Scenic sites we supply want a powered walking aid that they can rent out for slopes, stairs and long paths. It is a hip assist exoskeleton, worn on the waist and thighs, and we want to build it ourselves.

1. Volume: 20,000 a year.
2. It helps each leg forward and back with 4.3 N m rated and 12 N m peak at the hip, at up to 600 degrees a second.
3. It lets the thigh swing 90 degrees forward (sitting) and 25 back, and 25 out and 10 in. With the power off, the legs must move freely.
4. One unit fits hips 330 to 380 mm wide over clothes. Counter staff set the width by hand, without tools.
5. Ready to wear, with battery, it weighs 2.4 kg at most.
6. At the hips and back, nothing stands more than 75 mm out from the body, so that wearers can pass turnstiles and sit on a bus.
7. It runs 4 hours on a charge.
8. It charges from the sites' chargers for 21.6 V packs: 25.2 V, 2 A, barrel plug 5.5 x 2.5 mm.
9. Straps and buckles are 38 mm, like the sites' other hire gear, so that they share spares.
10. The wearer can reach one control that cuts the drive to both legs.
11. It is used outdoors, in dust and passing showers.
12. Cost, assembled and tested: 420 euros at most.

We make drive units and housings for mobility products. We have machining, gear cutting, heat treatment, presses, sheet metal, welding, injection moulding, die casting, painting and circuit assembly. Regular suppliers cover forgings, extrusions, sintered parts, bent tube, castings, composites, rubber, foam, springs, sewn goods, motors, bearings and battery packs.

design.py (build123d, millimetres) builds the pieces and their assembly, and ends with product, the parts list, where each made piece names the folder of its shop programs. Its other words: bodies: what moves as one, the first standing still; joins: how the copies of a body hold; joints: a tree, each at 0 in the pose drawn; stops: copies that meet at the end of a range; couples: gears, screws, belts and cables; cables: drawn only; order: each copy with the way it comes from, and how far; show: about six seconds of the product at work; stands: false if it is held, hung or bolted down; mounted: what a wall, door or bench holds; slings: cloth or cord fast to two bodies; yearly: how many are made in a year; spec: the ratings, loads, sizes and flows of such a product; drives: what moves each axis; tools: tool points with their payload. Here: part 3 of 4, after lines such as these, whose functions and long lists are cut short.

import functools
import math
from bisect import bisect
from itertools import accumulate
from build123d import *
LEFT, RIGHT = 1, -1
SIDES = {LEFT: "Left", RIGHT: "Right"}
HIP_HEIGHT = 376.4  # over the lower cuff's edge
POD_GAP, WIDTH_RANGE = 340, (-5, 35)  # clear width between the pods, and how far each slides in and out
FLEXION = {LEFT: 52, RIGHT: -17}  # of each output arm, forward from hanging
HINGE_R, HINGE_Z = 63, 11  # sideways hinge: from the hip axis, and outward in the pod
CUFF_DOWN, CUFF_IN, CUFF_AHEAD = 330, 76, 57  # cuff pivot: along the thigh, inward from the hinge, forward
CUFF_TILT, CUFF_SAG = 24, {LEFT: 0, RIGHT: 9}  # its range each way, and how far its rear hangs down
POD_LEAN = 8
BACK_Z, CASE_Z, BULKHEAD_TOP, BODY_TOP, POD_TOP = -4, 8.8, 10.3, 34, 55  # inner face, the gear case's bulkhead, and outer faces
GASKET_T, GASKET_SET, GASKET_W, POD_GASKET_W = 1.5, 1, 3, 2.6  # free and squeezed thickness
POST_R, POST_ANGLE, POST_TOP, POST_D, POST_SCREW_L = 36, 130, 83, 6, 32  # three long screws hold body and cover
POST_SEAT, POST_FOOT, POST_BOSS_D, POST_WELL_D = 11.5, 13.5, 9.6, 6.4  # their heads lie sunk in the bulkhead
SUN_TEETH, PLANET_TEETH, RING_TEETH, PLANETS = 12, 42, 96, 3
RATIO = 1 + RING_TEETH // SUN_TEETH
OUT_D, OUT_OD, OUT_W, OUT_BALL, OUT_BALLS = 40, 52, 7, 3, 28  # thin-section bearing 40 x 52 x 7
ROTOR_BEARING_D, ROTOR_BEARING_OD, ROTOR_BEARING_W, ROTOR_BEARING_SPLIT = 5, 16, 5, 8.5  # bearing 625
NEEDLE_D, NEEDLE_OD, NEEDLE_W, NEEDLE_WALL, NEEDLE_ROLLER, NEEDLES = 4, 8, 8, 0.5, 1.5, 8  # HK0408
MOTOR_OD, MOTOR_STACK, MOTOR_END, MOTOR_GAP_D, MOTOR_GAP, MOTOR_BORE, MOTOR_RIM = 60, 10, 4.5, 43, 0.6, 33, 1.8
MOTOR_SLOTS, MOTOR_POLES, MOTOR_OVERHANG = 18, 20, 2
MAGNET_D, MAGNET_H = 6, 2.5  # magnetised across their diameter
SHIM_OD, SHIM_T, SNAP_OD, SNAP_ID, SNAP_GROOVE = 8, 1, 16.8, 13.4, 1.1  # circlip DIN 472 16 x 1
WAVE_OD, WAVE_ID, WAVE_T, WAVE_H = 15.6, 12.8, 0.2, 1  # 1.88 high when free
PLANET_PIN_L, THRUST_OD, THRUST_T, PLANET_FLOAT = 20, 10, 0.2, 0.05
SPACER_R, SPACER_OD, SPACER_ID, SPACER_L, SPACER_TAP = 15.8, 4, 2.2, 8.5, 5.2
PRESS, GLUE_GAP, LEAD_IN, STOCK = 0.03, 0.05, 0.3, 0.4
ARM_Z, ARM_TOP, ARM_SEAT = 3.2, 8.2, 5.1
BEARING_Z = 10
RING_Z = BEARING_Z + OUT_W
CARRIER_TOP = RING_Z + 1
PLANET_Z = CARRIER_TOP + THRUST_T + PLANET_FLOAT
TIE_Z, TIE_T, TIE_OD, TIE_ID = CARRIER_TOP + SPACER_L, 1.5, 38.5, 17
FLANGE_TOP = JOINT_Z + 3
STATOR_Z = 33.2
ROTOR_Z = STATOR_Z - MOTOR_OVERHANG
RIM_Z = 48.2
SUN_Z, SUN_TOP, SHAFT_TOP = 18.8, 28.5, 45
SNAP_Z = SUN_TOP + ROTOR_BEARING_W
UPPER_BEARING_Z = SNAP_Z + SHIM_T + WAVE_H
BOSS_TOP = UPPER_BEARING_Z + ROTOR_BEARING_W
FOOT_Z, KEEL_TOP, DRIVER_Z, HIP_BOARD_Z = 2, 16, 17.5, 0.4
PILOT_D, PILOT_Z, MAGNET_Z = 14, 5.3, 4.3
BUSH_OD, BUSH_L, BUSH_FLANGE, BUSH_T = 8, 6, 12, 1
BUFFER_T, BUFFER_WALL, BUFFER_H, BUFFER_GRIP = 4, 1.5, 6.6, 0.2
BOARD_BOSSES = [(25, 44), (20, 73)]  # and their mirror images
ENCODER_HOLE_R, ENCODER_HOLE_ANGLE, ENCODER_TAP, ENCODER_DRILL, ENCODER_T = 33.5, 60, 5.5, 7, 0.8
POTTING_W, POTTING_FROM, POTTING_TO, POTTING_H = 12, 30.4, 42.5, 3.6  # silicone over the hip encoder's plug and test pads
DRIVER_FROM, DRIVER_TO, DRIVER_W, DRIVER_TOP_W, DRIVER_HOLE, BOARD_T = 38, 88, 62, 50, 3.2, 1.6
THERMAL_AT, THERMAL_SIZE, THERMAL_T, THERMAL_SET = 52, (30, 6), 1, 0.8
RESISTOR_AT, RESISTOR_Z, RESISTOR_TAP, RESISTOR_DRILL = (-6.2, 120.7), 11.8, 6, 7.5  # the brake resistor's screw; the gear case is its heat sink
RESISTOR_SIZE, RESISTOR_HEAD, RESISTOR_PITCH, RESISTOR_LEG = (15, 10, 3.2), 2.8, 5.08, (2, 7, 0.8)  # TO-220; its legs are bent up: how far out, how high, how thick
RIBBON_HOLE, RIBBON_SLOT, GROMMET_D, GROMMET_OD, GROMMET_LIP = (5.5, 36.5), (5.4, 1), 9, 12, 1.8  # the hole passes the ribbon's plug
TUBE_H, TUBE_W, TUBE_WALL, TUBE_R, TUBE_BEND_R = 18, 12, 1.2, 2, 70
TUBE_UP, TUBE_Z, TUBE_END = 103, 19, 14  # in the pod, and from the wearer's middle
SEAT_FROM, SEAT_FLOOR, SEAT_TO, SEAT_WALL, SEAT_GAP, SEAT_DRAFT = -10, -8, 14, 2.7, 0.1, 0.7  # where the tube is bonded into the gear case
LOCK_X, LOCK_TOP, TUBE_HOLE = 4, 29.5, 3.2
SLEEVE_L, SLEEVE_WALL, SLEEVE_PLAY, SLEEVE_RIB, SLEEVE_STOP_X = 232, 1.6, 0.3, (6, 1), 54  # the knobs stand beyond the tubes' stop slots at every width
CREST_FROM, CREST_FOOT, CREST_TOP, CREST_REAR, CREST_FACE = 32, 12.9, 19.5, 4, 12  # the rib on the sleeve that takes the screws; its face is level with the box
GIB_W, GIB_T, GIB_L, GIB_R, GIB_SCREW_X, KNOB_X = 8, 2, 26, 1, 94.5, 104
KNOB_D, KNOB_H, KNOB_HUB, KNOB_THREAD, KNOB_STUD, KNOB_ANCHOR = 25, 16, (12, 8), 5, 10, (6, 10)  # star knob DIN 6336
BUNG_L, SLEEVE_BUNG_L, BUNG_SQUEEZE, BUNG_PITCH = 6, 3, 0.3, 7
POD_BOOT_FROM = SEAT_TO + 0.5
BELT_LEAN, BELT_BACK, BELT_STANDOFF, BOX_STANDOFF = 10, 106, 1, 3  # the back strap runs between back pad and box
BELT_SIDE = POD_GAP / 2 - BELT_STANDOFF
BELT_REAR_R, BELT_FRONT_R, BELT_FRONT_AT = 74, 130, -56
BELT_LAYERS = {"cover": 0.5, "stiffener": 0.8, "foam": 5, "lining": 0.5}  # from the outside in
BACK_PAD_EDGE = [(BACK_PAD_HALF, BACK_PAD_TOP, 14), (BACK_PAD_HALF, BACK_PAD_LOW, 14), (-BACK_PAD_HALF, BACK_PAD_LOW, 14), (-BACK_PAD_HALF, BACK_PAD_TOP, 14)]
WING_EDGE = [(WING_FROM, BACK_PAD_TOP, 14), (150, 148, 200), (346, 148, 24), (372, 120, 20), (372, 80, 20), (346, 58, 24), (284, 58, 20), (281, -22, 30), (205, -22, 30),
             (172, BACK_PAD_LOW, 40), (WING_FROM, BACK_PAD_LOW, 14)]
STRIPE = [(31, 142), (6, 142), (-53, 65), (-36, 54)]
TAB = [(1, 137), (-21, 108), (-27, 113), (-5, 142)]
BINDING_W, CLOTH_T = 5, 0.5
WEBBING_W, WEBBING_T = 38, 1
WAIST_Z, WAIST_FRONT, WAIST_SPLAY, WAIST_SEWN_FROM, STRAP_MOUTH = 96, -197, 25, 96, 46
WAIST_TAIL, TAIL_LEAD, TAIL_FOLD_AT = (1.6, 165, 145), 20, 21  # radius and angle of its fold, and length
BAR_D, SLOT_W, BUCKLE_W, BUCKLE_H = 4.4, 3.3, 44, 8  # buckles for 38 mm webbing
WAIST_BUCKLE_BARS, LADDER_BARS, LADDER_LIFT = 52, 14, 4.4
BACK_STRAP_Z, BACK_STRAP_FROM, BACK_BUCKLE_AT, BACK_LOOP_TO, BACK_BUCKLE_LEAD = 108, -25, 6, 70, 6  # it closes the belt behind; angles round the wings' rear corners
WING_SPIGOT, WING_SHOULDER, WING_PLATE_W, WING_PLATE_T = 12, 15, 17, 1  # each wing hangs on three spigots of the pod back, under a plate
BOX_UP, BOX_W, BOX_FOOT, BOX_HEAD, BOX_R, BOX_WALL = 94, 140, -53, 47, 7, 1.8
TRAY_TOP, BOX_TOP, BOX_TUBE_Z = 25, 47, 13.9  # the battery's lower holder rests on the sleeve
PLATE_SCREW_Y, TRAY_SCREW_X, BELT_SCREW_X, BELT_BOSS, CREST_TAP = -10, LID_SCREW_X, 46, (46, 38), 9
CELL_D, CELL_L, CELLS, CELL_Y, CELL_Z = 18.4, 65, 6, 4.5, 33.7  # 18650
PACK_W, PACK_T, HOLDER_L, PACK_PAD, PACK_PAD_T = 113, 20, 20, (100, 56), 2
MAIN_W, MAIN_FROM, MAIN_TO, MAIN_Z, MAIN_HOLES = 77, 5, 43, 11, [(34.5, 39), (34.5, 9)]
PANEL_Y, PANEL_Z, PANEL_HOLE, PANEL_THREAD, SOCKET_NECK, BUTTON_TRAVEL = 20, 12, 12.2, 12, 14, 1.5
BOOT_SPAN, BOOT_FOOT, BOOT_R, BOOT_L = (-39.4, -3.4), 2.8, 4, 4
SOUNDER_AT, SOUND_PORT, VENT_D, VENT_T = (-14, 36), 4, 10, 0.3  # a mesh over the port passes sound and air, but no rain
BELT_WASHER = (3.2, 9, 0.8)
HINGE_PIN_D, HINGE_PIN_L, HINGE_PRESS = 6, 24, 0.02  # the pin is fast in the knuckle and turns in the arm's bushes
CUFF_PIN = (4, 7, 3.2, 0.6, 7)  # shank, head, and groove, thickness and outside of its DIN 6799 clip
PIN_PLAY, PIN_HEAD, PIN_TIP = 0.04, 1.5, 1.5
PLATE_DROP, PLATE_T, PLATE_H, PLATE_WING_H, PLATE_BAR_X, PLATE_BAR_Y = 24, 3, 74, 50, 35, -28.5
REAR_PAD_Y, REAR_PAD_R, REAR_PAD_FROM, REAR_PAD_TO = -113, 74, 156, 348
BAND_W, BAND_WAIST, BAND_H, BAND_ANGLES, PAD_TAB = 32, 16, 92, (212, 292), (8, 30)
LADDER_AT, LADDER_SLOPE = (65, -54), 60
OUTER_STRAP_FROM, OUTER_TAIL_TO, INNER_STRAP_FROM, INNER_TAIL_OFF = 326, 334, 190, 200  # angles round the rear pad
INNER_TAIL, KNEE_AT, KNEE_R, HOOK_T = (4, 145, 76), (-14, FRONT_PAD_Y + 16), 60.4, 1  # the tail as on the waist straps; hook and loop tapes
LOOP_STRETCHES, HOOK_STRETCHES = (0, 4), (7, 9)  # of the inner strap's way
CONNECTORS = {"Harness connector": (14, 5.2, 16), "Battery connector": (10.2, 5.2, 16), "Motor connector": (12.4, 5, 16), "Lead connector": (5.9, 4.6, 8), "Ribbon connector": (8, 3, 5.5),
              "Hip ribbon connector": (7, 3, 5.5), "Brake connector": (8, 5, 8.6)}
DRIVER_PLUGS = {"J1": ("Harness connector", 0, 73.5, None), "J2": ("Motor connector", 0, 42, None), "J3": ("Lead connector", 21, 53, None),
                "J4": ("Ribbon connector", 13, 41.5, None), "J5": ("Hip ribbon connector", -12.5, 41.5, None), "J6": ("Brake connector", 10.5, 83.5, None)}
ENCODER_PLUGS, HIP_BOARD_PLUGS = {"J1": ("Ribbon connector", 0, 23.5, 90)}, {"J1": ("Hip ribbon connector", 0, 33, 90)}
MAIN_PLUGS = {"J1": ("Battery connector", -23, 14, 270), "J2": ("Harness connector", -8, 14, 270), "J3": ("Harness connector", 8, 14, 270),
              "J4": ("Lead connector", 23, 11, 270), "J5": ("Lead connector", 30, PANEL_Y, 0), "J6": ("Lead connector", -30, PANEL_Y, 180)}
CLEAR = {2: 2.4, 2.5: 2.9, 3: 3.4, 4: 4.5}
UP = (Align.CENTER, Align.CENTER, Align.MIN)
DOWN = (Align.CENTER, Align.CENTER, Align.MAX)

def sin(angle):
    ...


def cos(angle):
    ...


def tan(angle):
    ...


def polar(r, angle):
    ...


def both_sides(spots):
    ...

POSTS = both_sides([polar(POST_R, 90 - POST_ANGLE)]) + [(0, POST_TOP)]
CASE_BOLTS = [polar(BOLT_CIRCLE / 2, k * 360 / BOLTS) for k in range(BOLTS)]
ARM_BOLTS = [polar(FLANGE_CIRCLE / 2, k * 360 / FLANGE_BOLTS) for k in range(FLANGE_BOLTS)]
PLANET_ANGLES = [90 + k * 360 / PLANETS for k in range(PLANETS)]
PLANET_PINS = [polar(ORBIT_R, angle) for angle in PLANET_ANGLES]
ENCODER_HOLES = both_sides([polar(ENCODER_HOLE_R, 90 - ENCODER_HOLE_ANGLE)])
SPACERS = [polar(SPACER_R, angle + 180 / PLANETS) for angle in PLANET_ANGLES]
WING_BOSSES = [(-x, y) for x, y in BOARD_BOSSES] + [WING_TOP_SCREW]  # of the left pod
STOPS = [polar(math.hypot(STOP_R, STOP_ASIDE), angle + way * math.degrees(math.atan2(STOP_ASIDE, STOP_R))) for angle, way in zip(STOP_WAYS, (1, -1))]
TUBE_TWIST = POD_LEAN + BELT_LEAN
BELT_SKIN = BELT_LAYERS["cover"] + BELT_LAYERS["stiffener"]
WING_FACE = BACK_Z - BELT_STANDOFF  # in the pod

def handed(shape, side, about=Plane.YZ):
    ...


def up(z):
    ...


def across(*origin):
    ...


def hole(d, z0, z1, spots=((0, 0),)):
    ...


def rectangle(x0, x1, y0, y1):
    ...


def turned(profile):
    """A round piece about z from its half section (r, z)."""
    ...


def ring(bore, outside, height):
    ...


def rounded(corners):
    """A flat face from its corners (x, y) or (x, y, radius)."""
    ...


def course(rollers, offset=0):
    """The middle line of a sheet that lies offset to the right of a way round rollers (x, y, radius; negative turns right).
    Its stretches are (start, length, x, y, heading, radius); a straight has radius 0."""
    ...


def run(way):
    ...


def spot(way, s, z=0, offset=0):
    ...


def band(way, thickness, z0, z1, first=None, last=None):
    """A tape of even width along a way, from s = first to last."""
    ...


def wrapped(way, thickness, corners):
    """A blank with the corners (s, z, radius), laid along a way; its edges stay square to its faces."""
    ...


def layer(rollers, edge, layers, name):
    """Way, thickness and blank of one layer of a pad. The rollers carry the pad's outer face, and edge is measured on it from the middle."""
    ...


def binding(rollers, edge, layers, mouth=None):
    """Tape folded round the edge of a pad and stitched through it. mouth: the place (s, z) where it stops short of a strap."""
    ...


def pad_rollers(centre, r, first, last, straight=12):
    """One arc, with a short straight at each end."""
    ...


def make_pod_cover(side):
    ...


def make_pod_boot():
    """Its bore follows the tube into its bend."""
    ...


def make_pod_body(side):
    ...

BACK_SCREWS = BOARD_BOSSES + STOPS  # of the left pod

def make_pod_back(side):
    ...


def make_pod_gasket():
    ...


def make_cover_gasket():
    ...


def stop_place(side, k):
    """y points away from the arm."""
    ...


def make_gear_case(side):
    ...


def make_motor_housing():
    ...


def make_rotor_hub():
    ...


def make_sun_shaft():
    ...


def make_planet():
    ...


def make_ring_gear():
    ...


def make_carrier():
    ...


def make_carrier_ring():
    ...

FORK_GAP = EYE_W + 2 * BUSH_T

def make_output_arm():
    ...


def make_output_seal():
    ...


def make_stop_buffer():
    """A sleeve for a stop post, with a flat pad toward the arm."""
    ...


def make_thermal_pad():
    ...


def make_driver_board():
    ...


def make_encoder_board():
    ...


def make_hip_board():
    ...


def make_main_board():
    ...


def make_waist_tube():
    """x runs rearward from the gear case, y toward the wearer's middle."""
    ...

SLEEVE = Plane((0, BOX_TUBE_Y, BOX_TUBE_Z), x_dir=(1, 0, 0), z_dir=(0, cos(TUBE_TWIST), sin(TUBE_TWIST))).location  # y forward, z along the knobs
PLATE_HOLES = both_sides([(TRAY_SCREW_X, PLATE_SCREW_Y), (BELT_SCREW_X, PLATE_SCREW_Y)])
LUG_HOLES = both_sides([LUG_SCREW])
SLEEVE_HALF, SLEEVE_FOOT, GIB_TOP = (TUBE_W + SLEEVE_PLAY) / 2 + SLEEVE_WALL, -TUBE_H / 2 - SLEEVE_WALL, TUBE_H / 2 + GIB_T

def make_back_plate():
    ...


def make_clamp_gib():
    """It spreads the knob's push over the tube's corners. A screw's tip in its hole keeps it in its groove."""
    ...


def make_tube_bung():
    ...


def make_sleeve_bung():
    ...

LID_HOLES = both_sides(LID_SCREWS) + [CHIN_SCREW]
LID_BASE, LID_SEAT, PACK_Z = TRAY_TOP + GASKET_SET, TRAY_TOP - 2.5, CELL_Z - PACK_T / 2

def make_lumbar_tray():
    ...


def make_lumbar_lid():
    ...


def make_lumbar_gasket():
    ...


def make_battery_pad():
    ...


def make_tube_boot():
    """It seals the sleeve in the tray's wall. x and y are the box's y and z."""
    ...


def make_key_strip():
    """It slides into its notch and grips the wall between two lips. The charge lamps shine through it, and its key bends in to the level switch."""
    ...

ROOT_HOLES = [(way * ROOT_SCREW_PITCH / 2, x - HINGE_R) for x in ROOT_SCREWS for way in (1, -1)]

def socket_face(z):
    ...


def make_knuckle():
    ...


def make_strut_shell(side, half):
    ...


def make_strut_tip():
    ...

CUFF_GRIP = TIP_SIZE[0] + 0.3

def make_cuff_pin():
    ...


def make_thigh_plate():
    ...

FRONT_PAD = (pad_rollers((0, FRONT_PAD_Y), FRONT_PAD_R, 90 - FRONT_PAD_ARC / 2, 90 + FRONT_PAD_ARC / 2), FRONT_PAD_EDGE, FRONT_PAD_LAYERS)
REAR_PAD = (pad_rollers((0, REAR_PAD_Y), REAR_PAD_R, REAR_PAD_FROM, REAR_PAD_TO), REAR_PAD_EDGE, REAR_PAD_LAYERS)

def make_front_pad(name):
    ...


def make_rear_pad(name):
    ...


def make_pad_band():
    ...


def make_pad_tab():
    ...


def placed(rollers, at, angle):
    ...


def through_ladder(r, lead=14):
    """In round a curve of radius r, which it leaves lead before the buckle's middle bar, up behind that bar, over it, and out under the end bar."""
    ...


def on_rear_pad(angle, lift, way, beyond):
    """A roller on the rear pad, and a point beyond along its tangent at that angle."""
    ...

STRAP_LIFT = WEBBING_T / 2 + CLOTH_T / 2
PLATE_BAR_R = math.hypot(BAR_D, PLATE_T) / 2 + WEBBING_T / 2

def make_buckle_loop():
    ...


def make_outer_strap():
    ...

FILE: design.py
def tailed(way, tail, turn=0):
    """Straight webbing along a way, and a free tail that curls off on a slant: to the left and toward -z, or with a turn of 180 the other way."""
    (radius, angle, length), half, fold = tail, WEBBING_W / 2, TAIL_FOLD_AT * cos(45)
    far = Vector(fold, radius) + Vector(polar(radius, angle - 90)) + Vector(polar(length + WEBBING_W, angle))
    tail_way = course([(-TAIL_LEAD, 0, 0), (fold, radius, radius), (far.X, far.Y, 0)])
    blank = [(TAIL_LEAD + (s + z) * cos(45), (z - s) * cos(45)) for s, z in rectangle(0, TAIL_FOLD_AT + length, -half, half)]
    at = Pos(spot(way, run(way))) * Rot(0, 0, math.degrees(way[-1][4])) * Rot(turn, 0, 0) * Rot(0, -45, 0)
    with BuildPart() as strap:
        add(band(way, WEBBING_T, -half, half))
        add(at * wrapped(tail_way, WEBBING_T, blank))
    return strap.part


def inner_strap_way(offset=0):
    """From the rear pad through the plate's inner slot, and back on itself, with the hook and the loop tape between its two runs."""
    back = WEBBING_T + 2 * HOOK_T
    (pad, start), (over, end) = on_rear_pad(INNER_STRAP_FROM, STRAP_LIFT, -1, 2), on_rear_pad(INNER_TAIL_OFF, STRAP_LIFT + back, 1, 2)
    return course([start, pad, (*KNEE_AT, -KNEE_R), (-PLATE_BAR_X, PLATE_BAR_Y, PLATE_BAR_R), (*KNEE_AT, KNEE_R + back), over, end], offset)


def make_inner_strap(side):
    return handed(tailed(inner_strap_way(), INNER_TAIL, 180), side, Plane.XY)


def make_closure(first, last):
    """Hook or loop tape, sewn on some stretches of the inner strap."""
    way = inner_strap_way(-(WEBBING_T + HOOK_T) / 2)
    return band(way, HOOK_T, -WEBBING_W / 2, WEBBING_W / 2, way[first][0], way[last][0])


# ==== Belt

BELT_HALF = [(BELT_BACK - BELT_REAR_R, BELT_SIDE - BELT_REAR_R, BELT_REAR_R), *pad_rollers((BELT_FRONT_AT, BELT_SIDE - BELT_FRONT_R), BELT_FRONT_R, 90, 124)[1:]]
BELT_ROLLERS = [(x, -y, r) for x, y, r in BELT_HALF[::-1]] + BELT_HALF
BELT_HOLES = {"cover": CLEAR[3], "stiffener": CLEAR[3], "foam": BELT_WASHER[1] + 1, "lining": BELT_WASHER[1] + 1}  # the heads lie sunk in the foam
WING_HOLES = {"cover": WING_SPIGOT + 0.2, "stiffener": WING_SPIGOT + 0.2, "foam": 8, "lining": 8}
BACK_PAD, WING = (BELT_ROLLERS, BACK_PAD_EDGE, BELT_LAYERS), (BELT_ROLLERS, WING_EDGE, BELT_LAYERS)  # the right wing
# The stretch of the belt's way, and the place on its outer face, of each screw
BACK_PAD_SCREWS = [(4, Vector(BELT_BACK, y, BOX_UP + z)) for y, z in both_sides([(BELT_SCREW_X, PLATE_SCREW_Y), BELT_BOSS])]
WING_SCREWS = [(6, Vector(x, BELT_SIDE, z)) for x, z, _ in placed([(*at, 0) for at in WING_BOSSES], (0, 0), -TUBE_TWIST)]

def belt_holes(way, spots):
    """Their places (s, z) in a layer's blank."""
    return [(way[k][0] + (at.X - way[k][2]) * math.cos(way[k][4]) + (at.Y - way[k][3]) * math.sin(way[k][4]), at.Z) for k, at in spots]


def belt_layer(pad, spots, sizes, name):
    way, thickness, corners = layer(*pad, name)
    with BuildPart() as belt:
        add(wrapped(way, thickness, corners))
        for s, z in belt_holes(way, spots):
            add(Solid.make_cylinder(sizes[name] / 2, 2 * thickness, Plane(spot(way, s, z, -thickness), z_dir=spot(way, s, z, 1) - spot(way, s, z))), mode=Mode.SUBTRACT)
    return belt.part


def make_belt(name):
    return belt_layer(BACK_PAD, BACK_PAD_SCREWS, BELT_HOLES, name)


def make_wing(side, name):
    return handed(belt_layer(WING, WING_SCREWS, WING_HOLES, name), -side, Plane.XZ)


def make_wing_binding(side):
    return handed(binding(*WING, (max(s for s, *_ in WING_EDGE), WAIST_Z)), -side, Plane.XZ)


def make_wing_plate():
    """It lies under the foam, and keeps the wing on its spigots."""
    with BuildPart() as plate:
        with BuildSketch():
            Polygon(*WING_BOSSES[::-1], align=None)
            offset(amount=WING_PLATE_W / 2)
            with Locations(*WING_BOSSES):
                Circle(CLEAR[3] / 2, mode=Mode.SUBTRACT)
        extrude(amount=WING_PLATE_T, dir=(0, 0, 1))
    return plate.part


def make_patch(corners):
    with BuildPart() as patch:
        extrude(rounded([(*corner, 1) for corner in corners]), amount=CLOTH_T)
    return patch.part


def waist_strap_way():
    """The right strap, from where it is box-stitched to the wing's stiffener, under the foam, to the fold of its tail."""
    inner = BELT_FRONT_R - BELT_SKIN - WEBBING_T / 2
    ladder = placed(through_ladder(20), (WAIST_FRONT, WAIST_BUCKLE_BARS / 2), 90)
    along, out = Vector(polar(1, 90 - WAIST_SPLAY)), Vector(polar(1, 180 - WAIST_SPLAY))
    belly, fold = Vector(ladder[0][:2]) + along * 70 - out * 40, Vector(ladder[0][:2]) + along * 2 + out * -ladder[-1][2]
    return course([*pad_rollers(BELT_HALF[1][:2], inner, WAIST_SEWN_FROM, 124, 2)[:2], (belly.X, belly.Y, 60), *ladder, (fold.X, fold.Y, 0)])


def make_waist_strap(side):
    return handed(tailed(waist_strap_way(), WAIST_TAIL), -side, Plane.XZ)


BELT_CORNER, BACK_STRAP_R = BELT_HALF[0][:2], BELT_REAR_R + STRAP_LIFT  # the right wing's rear corner
BACK_BUCKLE = (placed([(BACK_STRAP_R + LADDER_LIFT, BACK_BUCKLE_LEAD, 0)], BELT_CORNER, BACK_BUCKLE_AT)[0][:2], BACK_BUCKLE_AT - 90)  # its middle bar, and its turn


def back_strap_way():
    """From where it is box-stitched to the left wing, behind the back pad and through the buckle on the right wing. Its tail is tucked back as far as the spine."""
    start, corner, _ = pad_rollers((BELT_CORNER[0], -BELT_CORNER[1]), BACK_STRAP_R, BACK_STRAP_FROM, 0, 2)
    ladder = placed(through_ladder(BACK_STRAP_R, BACK_BUCKLE_LEAD), *BACK_BUCKLE)
    return course([start, corner, *ladder, (BELT_CORNER[0] - ladder[-1][2], 0, 0)])


def back_loop_way():
    """Round the buckle's far bar; both its ends are box-stitched to the right wing."""
    outer = BACK_STRAP_R + 1.2 * WEBBING_T
    under, over = (pad_rollers(BELT_CORNER, r, 0, BACK_LOOP_TO, 2)[2] for r in (BACK_STRAP_R, outer))
    bar = placed([(-LADDER_BARS, 0, (BAR_D + WEBBING_T) / 2)], *BACK_BUCKLE)
    return course([under, (*BELT_CORNER, -BACK_STRAP_R), *bar, (*BELT_CORNER, outer), over])


def make_back_strap():
    return band(back_strap_way(), WEBBING_T, -WEBBING_W / 2, WEBBING_W / 2)


def make_back_loop():
    return band(back_loop_way(), WEBBING_T, -WEBBING_W / 2, WEBBING_W / 2)


# ==== Bought parts

def make_screw(standard, d, length):
    """Origin under the head (countersunk: on top); the shank points to -z."""
    tip = [(0, -length), (0.38 * d, -length), (d / 2, 0.12 * d - length)]
    head = {"ISO7380": [(d / 2, 0), (0.95 * d, 0), (0.95 * d, 0.09 * d), (0.86 * d, 0.24 * d), (0.66 * d, 0.42 * d), (0.39 * d, 0.55 * d), (0, 0.55 * d)],
            "ISO10642": [(d / 2, -0.62 * d), (1.12 * d, 0), (0, 0)],
            "pan": [(d / 2, 0), (0.95 * d, 0), (0.95 * d, 0.45 * d), (0.6 * d, 0.8 * d), (0, 0.8 * d)]}
    with BuildPart() as screw:
        add(turned(tip + head.get(standard, head["pan"])))
        with BuildSketch(Plane.XY.offset(screw.part.bounding_box().max.Z)):
            if standard in head:
                RegularPolygon(0.32 * d, 6, major_radius=False)
            else:
                Rectangle(d, 0.22 * d)
                Rectangle(0.22 * d, d)
        extrude(amount=-0.36 * d, mode=Mode.SUBTRACT)
    return screw.part


def make_dowel(d, length):
    with BuildPart() as dowel:
        Cylinder(d / 2, length, align=UP)
        chamfer(dowel.edges().filter_by(GeomType.CIRCLE), 0.2)
    return dowel.part


def make_e_clip(pin):
    _, _, groove, thickness, outside = pin
    with BuildPart() as clip:
        add(ring(groove, outside, thickness))
        Box(outside, 0.82 * groove, 3 * thickness, align=(Align.MIN, Align.CENTER, Align.CENTER), mode=Mode.SUBTRACT)
    return clip.part


def make_snap_ring():
    with BuildPart() as snap:
        add(ring(SNAP_ID, SNAP_OD, SHIM_T))
        Box(SNAP_OD, 4.5, 3 * SHIM_T, align=(Align.MIN, Align.CENTER, Align.CENTER), mode=Mode.SUBTRACT)
    return snap.part


def make_wave_washer():
    rise = (WAVE_H - WAVE_T) / 2
    rims = [Edge.make_spline([(*polar(d / 2, angle), rise + rise * cos(3 * angle)) for angle in range(0, 360, 10)], periodic=True) for d in (WAVE_ID, WAVE_OD)]
    with BuildPart() as washer:
        extrude(Face.make_surface_from_curves(*rims), amount=WAVE_T, dir=(0, 0, 1))
    return washer.part


def make_grommet():
    panel = BULKHEAD_TOP - CASE_Z
    with BuildPart() as grommet:
        with Locations((0, 0, -GROMMET_LIP), (0, 0, panel)):
            Cylinder(GROMMET_OD / 2, GROMMET_LIP, align=UP)
        fillet(grommet.edges().filter_by(GeomType.CIRCLE), 0.4 * GROMMET_LIP)
        Cylinder(GROMMET_D / 2, panel, align=UP)
        Box(*RIBBON_SLOT, GROMMET_OD, mode=Mode.SUBTRACT)
    return grommet.part


def make_vent():
    with BuildPart() as vent:
        Cylinder(VENT_D / 2, VENT_T, align=UP)
    return vent.part


def make_bush():
    bore = (HINGE_PIN_D + PIN_PLAY) / 2
    return turned([(bore, BUSH_T - BUSH_L), (BUSH_OD / 2 - LEAD_IN, BUSH_T - BUSH_L), (BUSH_OD / 2, BUSH_T - BUSH_L + 0.5), (BUSH_OD / 2, 0),
                   (BUSH_FLANGE / 2, 0), (BUSH_FLANGE / 2, BUSH_T), (bore + LEAD_IN, BUSH_T), (bore, BUSH_T - LEAD_IN)])


def make_knob():
    hub, neck = KNOB_HUB
    with BuildPart() as knob:
        with BuildSketch(Plane.XY.offset(neck)) as star:
            Circle(KNOB_D / 2)
            with PolarLocations(0.56 * KNOB_D, 7):
                Circle(0.15 * KNOB_D, mode=Mode.SUBTRACT)
            fillet(star.vertices(), 0.06 * KNOB_D)
        extrude(amount=KNOB_H - neck)
        with Locations((0, 0, KNOB_H - 0.9 * KNOB_D)):
            Sphere(0.9 * KNOB_D, mode=Mode.INTERSECT)
        Cylinder(hub / 2, neck, align=UP)
        Cylinder(KNOB_ANCHOR[0] / 2, KNOB_ANCHOR[1], align=UP, mode=Mode.SUBTRACT)
    return knob.part


def make_knob_stud():
    r, anchor, top = KNOB_THREAD / 2, KNOB_ANCHOR[0] / 2, KNOB_ANCHOR[1]
    return turned([(0, -KNOB_STUD), (r - 0.5, -KNOB_STUD), (r, 0.5 - KNOB_STUD), (r, 0), (anchor, 0), (anchor, top), (0, top)])


def make_bearing_ring(bore, outside, width, race=0):
    with BuildPart() as bearing_ring:
        with BuildSketch(Plane.XZ) as half:
            Polygon(*rectangle(bore / 2, outside / 2, 0, width), align=None)
            chamfer(half.vertices(), 0.25)
            if race:
                with Locations((race / 2, width / 2)):
                    Circle(0.52 * OUT_BALL, mode=Mode.SUBTRACT)
        revolve(axis=Axis.Z)
    return bearing_ring.part


OUT_RACE = (OUT_D + OUT_OD) / 2


def make_output_balls():
    with BuildPart() as balls:
        add(Pos(0, 0, OUT_W / 2 - 0.2 * OUT_BALL) * ring(OUT_RACE - 0.35 * OUT_BALL, OUT_RACE + 0.35 * OUT_BALL, 0.8 * OUT_BALL))
        with Locations((0, 0, OUT_W / 2)):
            with PolarLocations(OUT_RACE / 2, OUT_BALLS):
                Sphere(OUT_BALL / 2)
    return balls.part


def make_needle_cup():
    with BuildPart() as cup:
        Cylinder(NEEDLE_OD / 2, NEEDLE_W)
        fillet(cup.edges().filter_by(GeomType.CIRCLE), 0.8 * NEEDLE_WALL)
        Cylinder(NEEDLE_OD / 2 - NEEDLE_WALL, NEEDLE_W - 2 * NEEDLE_WALL, mode=Mode.SUBTRACT)
        Cylinder(NEEDLE_D / 2 + 0.2 * NEEDLE_ROLLER, NEEDLE_W, mode=Mode.SUBTRACT)
    return cup.part


def make_needles():
    middle, room = (NEEDLE_D + NEEDLE_ROLLER) / 2, NEEDLE_W - 2 * NEEDLE_WALL
    with BuildPart() as needles:
        Cylinder(middle + 0.25 * NEEDLE_ROLLER, room - 0.2)  # the cage
        Cylinder(middle - 0.2 * NEEDLE_ROLLER, room, mode=Mode.SUBTRACT)
        with PolarLocations(middle, NEEDLES):
            Cylinder(NEEDLE_ROLLER / 2 - 0.01, room - 0.4 * NEEDLE_ROLLER - 0.6)
    return needles.part


def make_motor_stack():
    with BuildPart() as stack:
        add(ring(MOTOR_GAP_D, MOTOR_OD, MOTOR_STACK))
        with PolarLocations(MOTOR_GAP_D / 2, MOTOR_SLOTS):
            Box(2.4, 1.2, MOTOR_STACK, align=UP, mode=Mode.SUBTRACT)
    return stack.part


def make_motor_windings():
    with BuildPart() as windings:
        for z in (-MOTOR_END, MOTOR_STACK):
            add(Pos(0, 0, z) * ring(MOTOR_GAP_D + 2.6, MOTOR_OD - 2 * MOTOR_RIM, MOTOR_END))
        ends = windings.edges().filter_by(GeomType.CIRCLE).group_by(Axis.Z)
        chamfer(ends[0] + ends[-1], 0.3 * MOTOR_END)
        with Locations((0, 0, -MOTOR_END), (0, 0, MOTOR_STACK + MOTOR_END)):
            with PolarLocations((MOTOR_OD + MOTOR_GAP_D) / 4, MOTOR_SLOTS):
                Box(MOTOR_OD - MOTOR_GAP_D, 0.9, 1.5 * MOTOR_END, mode=Mode.SUBTRACT)
    return windings.part


def make_motor_rotor():
    outer, height = MOTOR_GAP_D / 2 - MOTOR_GAP, MOTOR_STACK + 2 * MOTOR_OVERHANG
    with BuildPart() as rotor:
        add(ring(MOTOR_BORE, 2 * outer, height))
        with PolarLocations(outer, MOTOR_POLES):
            Box(1.1 * (outer - MOTOR_BORE / 2), 0.5, height, align=UP, mode=Mode.SUBTRACT)
    return rotor.part


def make_connector(kind):
    """A socket with its keyed plug in it; the leads leave along +z."""
    width, depth, length = CONNECTORS[kind]
    with BuildPart() as pair:
        Box(width, depth, 0.55 * length, align=UP)
        Box(width - 0.8, depth - 0.8, 0.85 * length, align=UP)
        with Locations((0, 0, length)):
            Box(width - 0.2, depth - 0.2, 0.15 * length, align=DOWN)
        with Locations(Location((width / 2, depth / 2, 0), 45)):
            Box(depth / 3, depth / 3, length, align=UP, mode=Mode.SUBTRACT)
    return pair.part


def plug_place(plug, z):
    kind, x, y, way = plug
    return Pos(x, y, z) if way is None else Pos(x, y, z + CONNECTORS[kind][1] / 2) * Rot(0, 0, way - 90) * Rot(-90, 0, 0)


def make_plug_potting():
    """It buries the hip encoder's plug, its pads and the first length of its ribbon."""
    plug = HIP_BOARD_PLUGS["J1"]
    with BuildPart() as potting:
        extrude(rounded([(*corner, 1.5) for corner in rectangle(-POTTING_W / 2, POTTING_W / 2, POTTING_FROM, POTTING_TO)]), amount=POTTING_H)
        fillet(potting.faces().sort_by(Axis.Z)[-1].edges(), 1)
        with Locations(plug_place(plug, 0)):
            Box(*CONNECTORS[plug[0]], align=UP, mode=Mode.SUBTRACT)
            Box(*RIBBON_SLOT, POTTING_TO - POTTING_FROM, align=UP, mode=Mode.SUBTRACT)
    return potting.part


RESISTOR_LEGS = [(RESISTOR_SIZE[0] - RESISTOR_HEAD + RESISTOR_LEG[0], way * RESISTOR_PITCH / 2) for way in (1, -1)]


def make_brake_resistor():
    """Origin under its screw; the legs leave along +x."""
    (out, high, thick), middle = RESISTOR_LEG, RESISTOR_SIZE[2] / 2
    with BuildPart() as resistor:
        with Locations((-RESISTOR_HEAD, 0)):
            Box(*RESISTOR_SIZE, align=(Align.MIN, Align.CENTER, Align.MIN))
        add(hole(DRIVER_HOLE, 0, RESISTOR_SIZE[2]), mode=Mode.SUBTRACT)
        with Locations(*[(*at, middle - thick / 2) for at in RESISTOR_LEGS]):
            Box(out, thick, thick, align=(Align.MAX, Align.CENTER, Align.MIN))
            Box(thick, thick, high - middle + thick / 2, align=UP)
    return resistor.part


CELL_X = [(k - (CELLS - 1) / 2) * (CELL_D + 0.2) for k in range(CELLS)]


def make_cell():
    with BuildPart() as cell:
        Cylinder(CELL_D / 2, CELL_L, rotation=(90, 0, 0))
        fillet(cell.edges().filter_by(GeomType.CIRCLE), 0.6)
    return cell.part


def make_cell_holder():
    """Caps the cells' ends and their welded nickel links; -y is its open side."""
    with BuildPart() as holder:
        with Locations((0, CELL_L / 2 + 1.5)):
            Box(PACK_W, HOLDER_L, PACK_T, align=(Align.CENTER, Align.MAX, Align.CENTER))
        fillet(holder.edges().filter_by(Axis.Y), 2)
        with Locations(*[(x, 0) for x in CELL_X]):
            Cylinder(CELL_D / 2, CELL_L, rotation=(90, 0, 0), mode=Mode.SUBTRACT)
    return holder.part


def make_protection_board():
    with BuildPart() as protection:
        Box(PACK_W - 17, CELL_L - 2 * HOLDER_L - 1, 1.2, align=DOWN)
        with Locations(*[(x, 4, -1.2) for x in (-30, -22, 10, 30)]):
            Box(5, 6, 1, align=DOWN)
    return protection.part


def make_button_body():
    with BuildPart() as body:
        add(turned([(0, -18), (5, -18), (5, -12), (PANEL_THREAD / 2, -12), (PANEL_THREAD / 2, 0), (7, 0), (7, 0.7), (6.2, 1.5), (4.6, 1.5), (4.6, -2.6), (0, -2.6)]))
        with Locations((2.5, 0, -18), (-2.5, 0, -18)):
            Box(0.5, 2.2, 5, align=DOWN)
    return body.part


def make_button_cap():
    return turned([(0, -1), (4.5, -1), (4.5, 1.6), (4.3, 1.8), (0, 1.8)])


def make_panel_nut(height, rotation=0):
    with BuildPart() as nut:
        with BuildSketch(Plane.XY.offset(-BOX_WALL)):
            RegularPolygon(7, 6, major_radius=False, rotation=rotation)
            Circle(PANEL_THREAD / 2 + 0.02, mode=Mode.SUBTRACT)
        extrude(amount=-height)
    return nut.part


def make_charging_socket():
    with BuildPart() as body:
        Cylinder(PANEL_THREAD / 2, SOCKET_NECK, align=DOWN)
        Box(PANEL_THREAD, 11, 2 * SOCKET_NECK, mode=Mode.INTERSECT)
        Cylinder(6.9, 2, align=UP)
        chamfer(body.edges().group_by(Axis.Z)[-1], 0.5)
        with Locations((0, 0, 2)):
            Cylinder(3.15, 10, align=DOWN, mode=Mode.SUBTRACT)  # for a 5.5 x 2.5 barrel plug
    return body.part


def make_socket_contacts():
    with BuildPart() as metal:
        with Locations((0, 0, -8)):
            Cylinder(2.45 / 2, 9, align=UP)
        fillet(metal.edges().group_by(Axis.Z)[-1], 0.3 * 2.45)
        for y in (0, -4, 4):
            with Locations((0, y, -SOCKET_NECK)):
                Box(2.2, 0.4, 4.5, align=DOWN)
            with Locations(Location((0, y, -SOCKET_NECK - 0.65 * 4.5), (90, 0, 0))):
                Cylinder(0.28 * 2.2, 2, mode=Mode.SUBTRACT)
    return metal.part


def make_socket_cap():
    with BuildPart() as cap:
        add(turned([(1.5, -2), (3.3, -2), (3.3, 2), (6.9, 2), (6.9, 3.5), (0, 3.5), (0, 2), (1.5, 2)]))
        with BuildSketch(Plane.XY.offset(2)):
            with Locations((7, 0)):
                Circle(4)  # the pull tab
        extrude(amount=1.5)
    return cap.part


def ladder_end(first):
    """Side rails from x = first, a round middle bar on the origin and an end bar; x runs along the strap, y outward."""
    end = BAR_D / 2 + SLOT_W
    with BuildPart() as ladder:
        with Locations(*[((first + end + 5) / 2, 0, side * (BUCKLE_W + WEBBING_W + 1) / 4) for side in (1, -1)]):
            Box(end + 5 - first, BUCKLE_H - 2, (BUCKLE_W - WEBBING_W - 1) / 2)
        fillet(ladder.edges().filter_by(Axis.Z), 2.4)
        Cylinder(BAR_D / 2, BUCKLE_W - 1)
        with Locations((end + 2.5, 0)):
            Box(5, BAR_D, BUCKLE_W - 1)
    return ladder.part


def make_ladder_buckle():
    end = BAR_D / 2 + SLOT_W
    with BuildPart() as buckle:
        add(ladder_end(-LADDER_BARS - 3.5))
        with Locations((-LADDER_BARS, 0)):
            Cylinder(BAR_D / 2, BUCKLE_W - 1)
        with BuildSketch(Plane.XZ.offset(1)):  # the thumb tab
            with Locations((end + 4, 0)):
                Ellipse(10, BUCKLE_W / 2 - 0.5)
                Rectangle(20, BUCKLE_W, align=(Align.MAX, Align.CENTER), mode=Mode.SUBTRACT)
        extrude(amount=-3)
        with Locations(*[(end + 8, 2, z) for z in (-11, 0, 11)]):
            Box(5, 2, 6, mode=Mode.SUBTRACT)
    return buckle.part


BUCKLE_BODY, BUCKLE_MOUTH = WAIST_BUCKLE_BARS / 2 - BAR_D / 2 - SLOT_W, 14


def make_buckle_socket():
    with BuildPart() as socket:
        with Locations((-BUCKLE_BODY, 0)):
            Box(BUCKLE_BODY + BUCKLE_MOUTH, BUCKLE_H, BUCKLE_W, align=(Align.MIN, Align.CENTER, Align.CENTER))
        fillet(socket.edges().filter_by(Axis.X), 1)
        with BuildSketch(Plane.XZ):  # bays where fingers reach the prongs
            with Locations((-3, BUCKLE_W * 0.62), (-3, -BUCKLE_W * 0.62)):
                Ellipse(10.5, 0.27 * BUCKLE_W)
        extrude(amount=BUCKLE_H, both=True, mode=Mode.SUBTRACT)
        with Locations((2 - BUCKLE_BODY, 0)):
            Box(2 * BUCKLE_BODY, BUCKLE_H - 3, 0.84 * BUCKLE_W, align=(Align.MIN, Align.CENTER, Align.CENTER), mode=Mode.SUBTRACT)
        with Locations((-3, 0)):
            Box(19, BUCKLE_H - 3, 2 * BUCKLE_W, mode=Mode.SUBTRACT)
        add(Rot(0, 180, 0) * Pos(WAIST_BUCKLE_BARS / 2, 0) * ladder_end(-8))
    return socket.part


def make_buckle_plug():
    arm = 0.42 * BUCKLE_W - 0.2
    prong = [(BUCKLE_MOUTH + 1, arm - 4), (BUCKLE_MOUTH + 1, arm), (6.3, arm), (6.3, BUCKLE_W / 2), (-4, 0.46 * BUCKLE_W), (-16, 0.26 * BUCKLE_W), (-16, 0.19 * BUCKLE_W), (-4, arm - 4)]
    with BuildPart() as plug:
        with Locations((BUCKLE_MOUTH + 0.1, 0)):
            Box(BUCKLE_BODY - BUCKLE_MOUTH - 0.1, BUCKLE_H, BUCKLE_W, align=(Align.MIN, Align.CENTER, Align.CENTER))
        fillet(plug.edges().filter_by(Axis.X), 1)
        for side in (1, -1):
            extrude(Plane.XZ * rounded([(x, side * z) for x, z in prong]), amount=BUCKLE_H / 2 - 1.7, both=True)
        with Locations((BUCKLE_MOUTH + 1, 0)):
            Box(26, BUCKLE_H - 3.4, 5, align=(Align.MAX, Align.CENTER, Align.CENTER))
        add(Pos(WAIST_BUCKLE_BARS / 2, 0) * ladder_end(-8))
    return plug.part


# ==== Where things stand

def each(place):
    return {side: place(side) for side in SIDES}


def facing(origin, z_dir, x_dir=None):
    return Plane(origin, x_dir=x_dir, z_dir=z_dir).location


FLIP = Rot(0, 180, 0)
POD = each(lambda side: facing((0, -side * (POD_GAP / 2 - BACK_Z), HIP_HEIGHT), (0, -side, 0), (side, 0, 0)))
CASE = each(lambda side: POD[side] * Rot(0, 0, -side * POD_LEAN))
SWING = each(lambda side: -side * (FLEXION[side] - POD_LEAN))
ARM = each(lambda side: CASE[side] * Rot(0, 0, SWING[side]))
ROTOR = each(lambda side: CASE[side] * Rot(0, 0, RATIO * (SWING[side] + PLANET_ANGLES[0]) + 180 / SUN_TEETH))
PLANET = each(lambda side: [ARM[side] * Pos(*at, PLANET_Z) * Rot(0, 0, angle - (SWING[side] + angle) * RING_TEETH / PLANET_TEETH) for at, angle in zip(PLANET_PINS, PLANET_ANGLES)])
FORK = each(lambda side: ARM[side] * facing((0, -HINGE_R, HINGE_Z), (-side, 0, 0), (0, -1, 0)))  # z forward along the hinge pin
KNUCKLE = each(lambda side: ARM[side] * facing((0, -HINGE_R, HINGE_Z), (0, -1, 0), (0, 0, 1)))
STRUT = each(lambda side: FORK[side] * Pos(-HINGE_R, 0, 0))
TIP = each(lambda side: STRUT[side] * Pos(CUFF_DOWN, -side * CUFF_IN, CUFF_AHEAD))
PIVOT = each(lambda side: TIP[side] * facing((0, 0, 0), (0, side, 0), (0, 0, 1)))  # z outward along the cuff pin
CUFF = each(lambda side: PIVOT[side] * Rot(0, 0, -side * CUFF_SAG[side]) * facing((0, 0, 0), (0, 1, 0), (0, 0, 1)))
TUBE = each(lambda side: CASE[side] * facing((0, TUBE_UP, TUBE_Z), (0, side, 0), (side, 0, 0)))
SEAT = each(lambda side: CASE[side] * facing((0, TUBE_UP, TUBE_Z), (side, 0, 0), (0, side, 0)))  # z rearward along the tube
WAIST = Pos(0, 0, HIP_HEIGHT) * Rot(0, -BELT_LEAN, 0)
BUCKLE = WAIST * Pos(WAIST_FRONT, 0, WAIST_Z) * Rot(0, 0, 90)
PATCH = each(lambda side: WAIST * facing((0, -side * BELT_SIDE + (side == RIGHT) * CLOTH_T, 0), (0, -1, 0), (1, 0, 0)))
BOX = WAIST * facing((BELT_BACK + BOX_STANDOFF, 0, BOX_UP), (1, 0, 0), (0, 1, 0))
PLATE = BOX * SLEEVE
SLIDE = each(lambda side: PLATE * Rot(0, 0, 90 + 90 * side))  # x outward along the sleeve
BOOT = each(lambda side: BOX * across(-side * (BOX_W - BOX_WALL) / 2 - BOOT_L / 2, 0, 0).location)
PANEL = each(lambda side: BOX * facing((-side * (BOX_W / 2 - (TRAY_TOP - PANEL_Z) * tan(1)), PANEL_Y, PANEL_Z), (-side * cos(1), 0, -sin(1)), (0, 1, 0)))
PACK = BOX * Pos(0, CELL_Y, CELL_Z)
STOP = each(lambda side: [CASE[side] * stop_place(side, k) for k in range(len(STOPS))])
ROTOR_BEARING_HEIGHTS, SHIM_HEIGHTS, THRUST_HEIGHTS = (SUN_TOP, UPPER_BEARING_Z), (SNAP_Z, SNAP_Z + SHIM_T, BOSS_TOP), (CARRIER_TOP, TIE_Z - THRUST_T)
SIDE_BODY = each(lambda side: f"{SIDES[side].lower()} side")
RESISTOR = each(lambda side: CASE[side] * Pos(side * RESISTOR_AT[0], RESISTOR_AT[1], RESISTOR_Z) * Rot(0, 0, 90 - 90 * side))

BOARDS = {"Main board-1": ("frame", BOX, MAIN_Z + BOARD_T, MAIN_PLUGS)}
for number, side in enumerate(SIDES):
    for name, z, plugs in (("Driver board", DRIVER_Z + BOARD_T, DRIVER_PLUGS), ("Encoder board", RIM_Z + ENCODER_T, ENCODER_PLUGS), ("Hip encoder board", HIP_BOARD_Z + ENCODER_T, HIP_BOARD_PLUGS)):
        BOARDS[f"{name}-{number + 1}"] = (SIDE_BODY[side], CASE[side], z, plugs)
PLUGS = {kind: [(name, place * plug_place(plug, z)) for name, (_, place, z, plugs) in BOARDS.items() for plug in plugs.values() if plug[0] == kind] for kind in CONNECTORS}

SCREWS = {  # standard, diameter, length
    "Housing screw": ("ISO7380", 3, 10), "Arm screw": ("ISO7380", 3, 10), "Carrier screw": ("ISO10642", 2, 14), "Driver screw": ("ISO7380", 3, 6), "Encoder screw": ("ISO7045", 2, 5),
    "Cover screw": ("TAPPING", 2.9, POST_SCREW_L), "Back screw": ("ISO10642", 3, 12), "Tube screw": ("ISO7380", 3, 6), "Stop screw": ("ISO7380", 3, 4), "Gib screw": ("ISO7380", 3, 10),
    "Strut screw": ("ISO10642", 3, 20), "Tray screw": ("ISO10642", 3, 20), "Main board screw": ("TAPPING", 2.2, 6.5), "Lid screw": ("TAPPING", 2.9, 13),
    "Belt screw": ("ISO7380", 3, 16), "Belt plate screw": ("ISO7380", 3, 25), "Belt top screw": ("TAPPING", 2.9, 9.5), "Lug screw": ("ISO10642", 3, 16), "Resistor screw": ("ISO7380", 3, 8)}
BELT_SEAT, WING_SEAT = -BOX_STANDOFF - BELT_SKIN - BELT_WASHER[2], WING_FACE - BELT_SKIN - WING_PLATE_T


def screws(name, places, spots, z, turn=Location()):
    screw = make_screw(*SCREWS[name])
    return [place * Pos(*at, z) * turn * screw for place in places for at in spots]


def at_all(places, piece, offset=Location()):
    """A copy at each place, the left side's first."""
    places = places.values() if isinstance(places, dict) else places
    return [place * offset * piece for entry in places for place in (entry if isinstance(entry, list) else [entry])]


def stacked(places, heights):
    return [places[side] * up(z) for side in SIDES for z in heights]


def sheets(sheet, z, thickness=GASKET_T):
    """A flat piece on each pod; the right one is the left one turned over."""
    return at_all([CASE[LEFT], CASE[RIGHT] * FLIP * up(-2 * z - thickness)], sheet, up(z))


if __name__ == "__main__":
    pods, arms = CASE.values(), ARM.values()
    pins = [place * Pos(*at) for place in arms for at in PLANET_PINS]
    connectors = {kind: at_all([place for _, place in PLUGS[kind]], make_connector(kind)) for kind in CONNECTORS}
    assembly = Compound(children=[
        CASE[LEFT] * make_pod_cover(LEFT),  # Left pod cover-1
        CASE[RIGHT] * make_pod_cover(RIGHT),  # Right pod cover-1
        CASE[LEFT] * make_pod_body(LEFT),  # Left pod body-1
        CASE[RIGHT] * make_pod_body(RIGHT),  # Right pod body-1
        CASE[LEFT] * make_pod_back(LEFT),  # Left pod back-1
        CASE[RIGHT] * make_pod_back(RIGHT),  # Right pod back-1
        *sheets(make_cover_gasket(), BODY_TOP),  # Cover gasket
        *sheets(make_pod_gasket(), BULKHEAD_TOP),  # Pod gasket
        *screws("Cover screw", pods, POSTS, POST_SEAT, FLIP),  # Cover screw
        *[screw for side in SIDES for screw in screws("Back screw", [CASE[side]], [(side * x, y) for x, y in BACK_SCREWS], BACK_Z, FLIP)],  # Back screw

        CASE[LEFT] * make_gear_case(LEFT),  # Left gear case-1
        CASE[RIGHT] * make_gear_case(RIGHT),  # Right gear case-1
        *at_all(CASE, make_bearing_ring(OUT_RACE + 1.8, OUT_OD, OUT_W, OUT_RACE), up(BEARING_Z)),  # Output bearing outer ring
        *at_all(ARM, make_bearing_ring(OUT_D, OUT_RACE - 1.8, OUT_W, OUT_RACE), up(BEARING_Z)),  # Output bearing inner ring
        *at_all(CASE, make_output_balls(), up(BEARING_Z)),  # Output bearing balls
        *at_all(CASE, make_output_seal(), up(ARM_TOP + 0.2)),  # Output seal
        *at_all(CASE, make_ring_gear(), up(RING_Z)),  # Ring gear
        *at_all(ARM, make_carrier()),  # Planet carrier
        *at_all(pins, make_dowel(NEEDLE_D, PLANET_PIN_L), up(TIE_Z + TIE_T - PLANET_PIN_L)),  # Planet pin
        *at_all([pin * up(z) for pin in pins for z in THRUST_HEIGHTS], ring(NEEDLE_D + 0.05, THRUST_OD, THRUST_T)),  # Thrust washer
        *at_all([place * Pos(*at) for place in arms for at in SPACERS], ring(SPACER_ID, SPACER_OD, SPACER_L), up(CARRIER_TOP)),  # Carrier spacer
        *at_all(PLANET, make_planet()),  # Planet gear
        *at_all(PLANET, make_needle_cup(), up(NEEDLE_W / 2)),  # Needle bearing cup
        *at_all(PLANET, make_needles(), up(NEEDLE_W / 2)),  # Needle bearing needles
        *at_all(ARM, make_carrier_ring(), up(TIE_Z)),  # Carrier ring
        *screws("Carrier screw", arms, SPACERS, TIE_Z + TIE_T),  # Carrier screw
        *at_all(ARM, make_dowel(MAGNET_D, MAGNET_H), up(MAGNET_Z)),  # Hip magnet
        *at_all(ARM, make_output_arm()),  # Output arm
        *screws("Arm screw", arms, ARM_BOLTS, ARM_SEAT, FLIP),  # Arm screw
        *at_all(STOP, make_stop_buffer(), up(CASE_Z - BUFFER_H)),  # Stop buffer

        *at_all(CASE, make_motor_housing()),  # Motor housing
        *screws("Housing screw", pods, CASE_BOLTS, FLANGE_TOP),  # Housing screw
        *at_all(CASE, make_motor_stack(), up(STATOR_Z)),  # Motor stator
        *at_all(CASE, make_motor_windings(), up(STATOR_Z)),  # Motor windings
        *at_all(ROTOR, make_motor_rotor(), up(ROTOR_Z)),  # Motor rotor
        *at_all(ROTOR, make_rotor_hub()),  # Rotor hub
        *at_all(ROTOR, make_sun_shaft()),  # Sun shaft
        *at_all(ROTOR, make_dowel(MAGNET_D, MAGNET_H), up(SHAFT_TOP)),  # Rotor magnet
        *at_all(stacked(CASE, ROTOR_BEARING_HEIGHTS), make_bearing_ring(ROTOR_BEARING_SPLIT + 0.4, ROTOR_BEARING_OD, ROTOR_BEARING_W)),  # Rotor bearing outer ring
        *at_all(stacked(ROTOR, ROTOR_BEARING_HEIGHTS), make_bearing_ring(ROTOR_BEARING_D, ROTOR_BEARING_SPLIT, ROTOR_BEARING_W)),  # Rotor bearing inner ring
        *at_all(stacked(ROTOR, SHIM_HEIGHTS), ring(ROTOR_BEARING_D + 0.04, SHIM_OD, SHIM_T)),  # Shim ring
        *at_all(CASE, make_snap_ring(), up(SNAP_Z)),  # Circlip
        *at_all(CASE, make_wave_washer(), up(SNAP_Z + SHIM_T)),  # Wave washer

        *at_all(CASE, make_thermal_pad(), Pos(0, THERMAL_AT, DRIVER_Z - THERMAL_SET)),  # Thermal pad
        *at_all([CASE[side] * Pos(side * RIBBON_HOLE[0], RIBBON_HOLE[1], CASE_Z) for side in SIDES], make_grommet()),  # Grommet
        *at_all(CASE, make_driver_board(), up(DRIVER_Z)),  # Driver board
        *screws("Driver screw", pods, both_sides(BOARD_BOSSES), DRIVER_Z + BOARD_T),  # Driver screw
        *at_all(CASE, make_encoder_board(), up(RIM_Z)),  # Encoder board
        *at_all(CASE, make_hip_board(), up(HIP_BOARD_Z)),  # Hip encoder board
        *screws("Encoder screw", pods, ENCODER_HOLES, RIM_Z + ENCODER_T),  # Encoder screw
        *connectors["Harness connector"],  # Harness connector
        *connectors["Battery connector"],  # Battery connector
        *connectors["Motor connector"],  # Motor connector
        *connectors["Lead connector"],  # Lead connector
        *connectors["Ribbon connector"],  # Ribbon connector
        *connectors["Hip ribbon connector"],  # Hip ribbon connector
        *connectors["Brake connector"],  # Brake connector
        *at_all(CASE, make_plug_potting(), up(HIP_BOARD_Z + ENCODER_T)),  # Plug potting
        *at_all(RESISTOR, make_brake_resistor()),  # Brake resistor
        *screws("Resistor screw", RESISTOR.values(), [(0, 0)], RESISTOR_SIZE[2]),  # Resistor screw

        *at_all(TUBE, make_waist_tube()),  # Waist tube
        *at_all(SEAT, make_pod_boot(), up(POD_BOOT_FROM)),  # Pod boot
        *at_all(SEAT, make_tube_bung(), up(SEAT_FLOOR)),  # Tube bung
        *[screw for side in SIDES for screw in screws("Tube screw", [CASE[side]], [(side * LOCK_X, TUBE_UP)], LOCK_TOP)],  # Tube screw
        PLATE * make_back_plate(),  # Back plate-1
        PLATE * up(CREST_FOOT - SLEEVE_BUNG_L) * make_sleeve_bung(),  # Sleeve bung-1
        *at_all(SLIDE, make_clamp_gib(), Pos((SLEEVE_L - GIB_L) / 2, 0, TUBE_H / 2)),  # Clamp gib
        *screws("Gib screw", SLIDE.values(), [(GIB_SCREW_X, 0)], CREST_TOP),  # Gib screw
        *at_all(SLIDE, make_knob(), Pos(KNOB_X, 0, GIB_TOP + KNOB_STUD)),  # Width knob
        *at_all(SLIDE, make_knob_stud(), Pos(KNOB_X, 0, GIB_TOP + KNOB_STUD)),  # Knob stud
        *screws("Stop screw", [PLATE * Rot(-90, 0, 0)], [(-side * SLEEVE_STOP_X, 0) for side in SIDES], SLEEVE_HALF + SLEEVE_RIB[1]),  # Stop screw
        *at_all(BOOT, make_tube_boot()),  # Tube boot
        BOX * make_lumbar_tray(),  # Lumbar tray-1
        BOX * Pos(*SOUNDER_AT, BOX_WALL) * make_vent(),  # Sound vent-1
        BOX * make_key_strip(),  # Key strip-1
        *screws("Tray screw", [BOX], PLATE_HOLES[:2], 0, FLIP),  # Tray screw
        *screws("Lug screw", [BOX], LUG_HOLES, 0, FLIP),  # Lug screw
        BOX * up(MAIN_Z) * make_main_board(),  # Main board-1
        *screws("Main board screw", [BOX], both_sides(MAIN_HOLES), MAIN_Z + BOARD_T),  # Main board screw
        PANEL[RIGHT] * make_button_body(),  # Power switch-1
        PANEL[RIGHT] * make_button_cap(),  # Power button-1
        PANEL[RIGHT] * make_panel_nut(3),  # Switch nut-1
        PANEL[LEFT] * make_charging_socket(),  # Charging socket-1
        PANEL[LEFT] * make_socket_contacts(),  # Socket contacts-1
        PANEL[LEFT] * make_panel_nut(4.3, 30),  # Socket nut-1
        PANEL[LEFT] * make_socket_cap(),  # Socket cap-1
        *at_all([PACK * Pos(x, 0) for x in CELL_X], make_cell()),  # Battery cell
        *at_all([PACK, PACK * Rot(0, 0, 180)], make_cell_holder()),  # Cell holder
        PACK * up(-CELL_D / 2) * make_protection_board(),  # Protection board-1
        PACK * up(PACK_T / 2) * make_battery_pad(),  # Battery pad-1
        BOX * up(TRAY_TOP) * make_lumbar_gasket(),  # Lumbar gasket-1
        BOX * make_lumbar_lid(),  # Lumbar lid-1
        *screws("Lid screw", [BOX], LID_HOLES, LID_SEAT, FLIP),  # Lid screw

        *at_all([FORK[side] * turn * up(-FORK_GAP / 2) for side in SIDES for turn in (Location(), FLIP)], make_bush()),  # Hinge bush
        *at_all(FORK, make_dowel(HINGE_PIN_D, HINGE_PIN_L), up(-HINGE_PIN_L / 2)),  # Hinge pin
        *at_all(KNUCKLE, make_knuckle()),  # Knuckle
        *[screw for side in SIDES for at in ROOT_HOLES for screw in screws("Strut screw", [KNUCKLE[side] * Plane.YZ.location], [at], socket_face(at[1]))],  # Strut screw
        STRUT[LEFT] * make_strut_shell(LEFT, 1),  # Left strut front-1
        STRUT[LEFT] * make_strut_shell(LEFT, -1),  # Left strut rear-1
        STRUT[RIGHT] * make_strut_shell(RIGHT, 1),  # Right strut front-1
        STRUT[RIGHT] * make_strut_shell(RIGHT, -1),  # Right strut rear-1
        *at_all(TIP, make_strut_tip()),  # Strut tip
        *at_all(PIVOT, make_cuff_pin(), up(CUFF_GRIP / 2)),  # Cuff pin
        *at_all(PIVOT, make_e_clip(CUFF_PIN), up(-CUFF_GRIP / 2 - CUFF_PIN[3]) * Rot(0, 0, 180)),  # Cuff clip

        *at_all(CUFF, make_thigh_plate()),  # Thigh plate
        *at_all(CUFF, make_front_pad("facing")),  # Front pad facing
        *at_all(CUFF, make_front_pad("foam")),  # Front pad foam
        *at_all(CUFF, make_front_pad("lining")),  # Front pad lining
        *at_all(CUFF, binding(*FRONT_PAD)),  # Front pad binding
        *at_all(CUFF, make_rear_pad("facing")),  # Rear pad facing
        *at_all(CUFF, make_rear_pad("foam")),  # Rear pad foam
        *at_all(CUFF, make_rear_pad("lining")),  # Rear pad lining
        *at_all(CUFF, binding(*REAR_PAD)),  # Rear pad binding
        *at_all([CUFF[side] * Pos(0, REAR_PAD_Y) * Rot(0, 0, angle) for side in SIDES for angle in BAND_ANGLES], make_pad_band()),  # Pad band
        *at_all([CUFF[side] * Pos(0, REAR_PAD_Y, side * PAD_TAB[1] / 2) * Rot(0, 0, BAND_ANGLES[1]) for side in SIDES], make_pad_tab()),  # Pad tab
        *at_all(CUFF, make_buckle_loop()),  # Buckle loop
        *at_all(CUFF, make_ladder_buckle(), Pos(*LADDER_AT) * Rot(0, 0, -LADDER_SLOPE)),  # Cuff buckle
        *at_all(CUFF, make_outer_strap()),  # Outer strap
        CUFF[LEFT] * make_inner_strap(LEFT),  # Left inner strap-1
        CUFF[RIGHT] * make_inner_strap(RIGHT),  # Right inner strap-1
        *at_all(CUFF, make_closure(*LOOP_STRETCHES)),  # Loop tape
        *at_all(CUFF, make_closure(*HOOK_STRETCHES)),  # Hook tape

        WAIST * make_belt("cover"),  # Belt cover-1
        WAIST * make_belt("stiffener"),  # Belt stiffener-1
        WAIST * make_belt("foam"),  # Belt foam-1
        WAIST * make_belt("lining"),  # Belt lining-1
        WAIST * binding(*BACK_PAD),  # Belt binding-1
        WAIST * make_wing(LEFT, "cover"),  # Left wing cover-1
        WAIST * make_wing(RIGHT, "cover"),  # Right wing cover-1
        WAIST * make_wing(LEFT, "stiffener"),  # Left wing stiffener-1
        WAIST * make_wing(RIGHT, "stiffener"),  # Right wing stiffener-1
        WAIST * make_wing(LEFT, "foam"),  # Left wing foam-1
        WAIST * make_wing(RIGHT, "foam"),  # Right wing foam-1
        WAIST * make_wing(LEFT, "lining"),  # Left wing lining-1
        WAIST * make_wing(RIGHT, "lining"),  # Right wing lining-1
        WAIST * make_wing_binding(LEFT),  # Left wing binding-1
        WAIST * make_wing_binding(RIGHT),  # Right wing binding-1
        *at_all(PATCH, make_patch(STRIPE)),  # Reflective tape
        *at_all(PATCH, make_patch(TAB)),  # Belt tab
        WAIST * up(WAIST_Z) * make_waist_strap(LEFT),  # Left waist strap-1
        WAIST * up(WAIST_Z) * make_waist_strap(RIGHT),  # Right waist strap-1
        BUCKLE * make_buckle_socket(),  # Waist buckle socket-1
        BUCKLE * make_buckle_plug(),  # Waist buckle plug-1
        WAIST * up(BACK_STRAP_Z) * make_back_strap(),  # Back strap-1
        WAIST * up(BACK_STRAP_Z) * make_back_loop(),  # Back loop-1
        WAIST * Pos(*BACK_BUCKLE[0], BACK_STRAP_Z) * Rot(0, 0, BACK_BUCKLE[1]) * make_ladder_buckle(),  # Back buckle-1
        *sheets(make_wing_plate(), WING_SEAT, WING_PLATE_T),  # Wing plate
        *[screw for side in SIDES for screw in screws("Belt screw", [CASE[side]], [(side * x, y) for x, y in WING_BOSSES], WING_SEAT, FLIP)],  # Belt screw
        *at_all([BOX * Pos(*at) for at in PLATE_HOLES[2:] + both_sides([BELT_BOSS])], ring(*BELT_WASHER), up(BELT_SEAT)),  # Belt washer
        *screws("Belt plate screw", [BOX], PLATE_HOLES[2:], BELT_SEAT, FLIP),  # Belt plate screw
        *screws("Belt top screw", [BOX], both_sides([BELT_BOSS]), BELT_SEAT, FLIP),  # Belt top screw
    ])


# ==== Product

def made(material, finish, *names, **words):
    return {name: {"folder": name.lower().replace(" ", "_"), "material": material, "finish": finish, **words} for name in names}
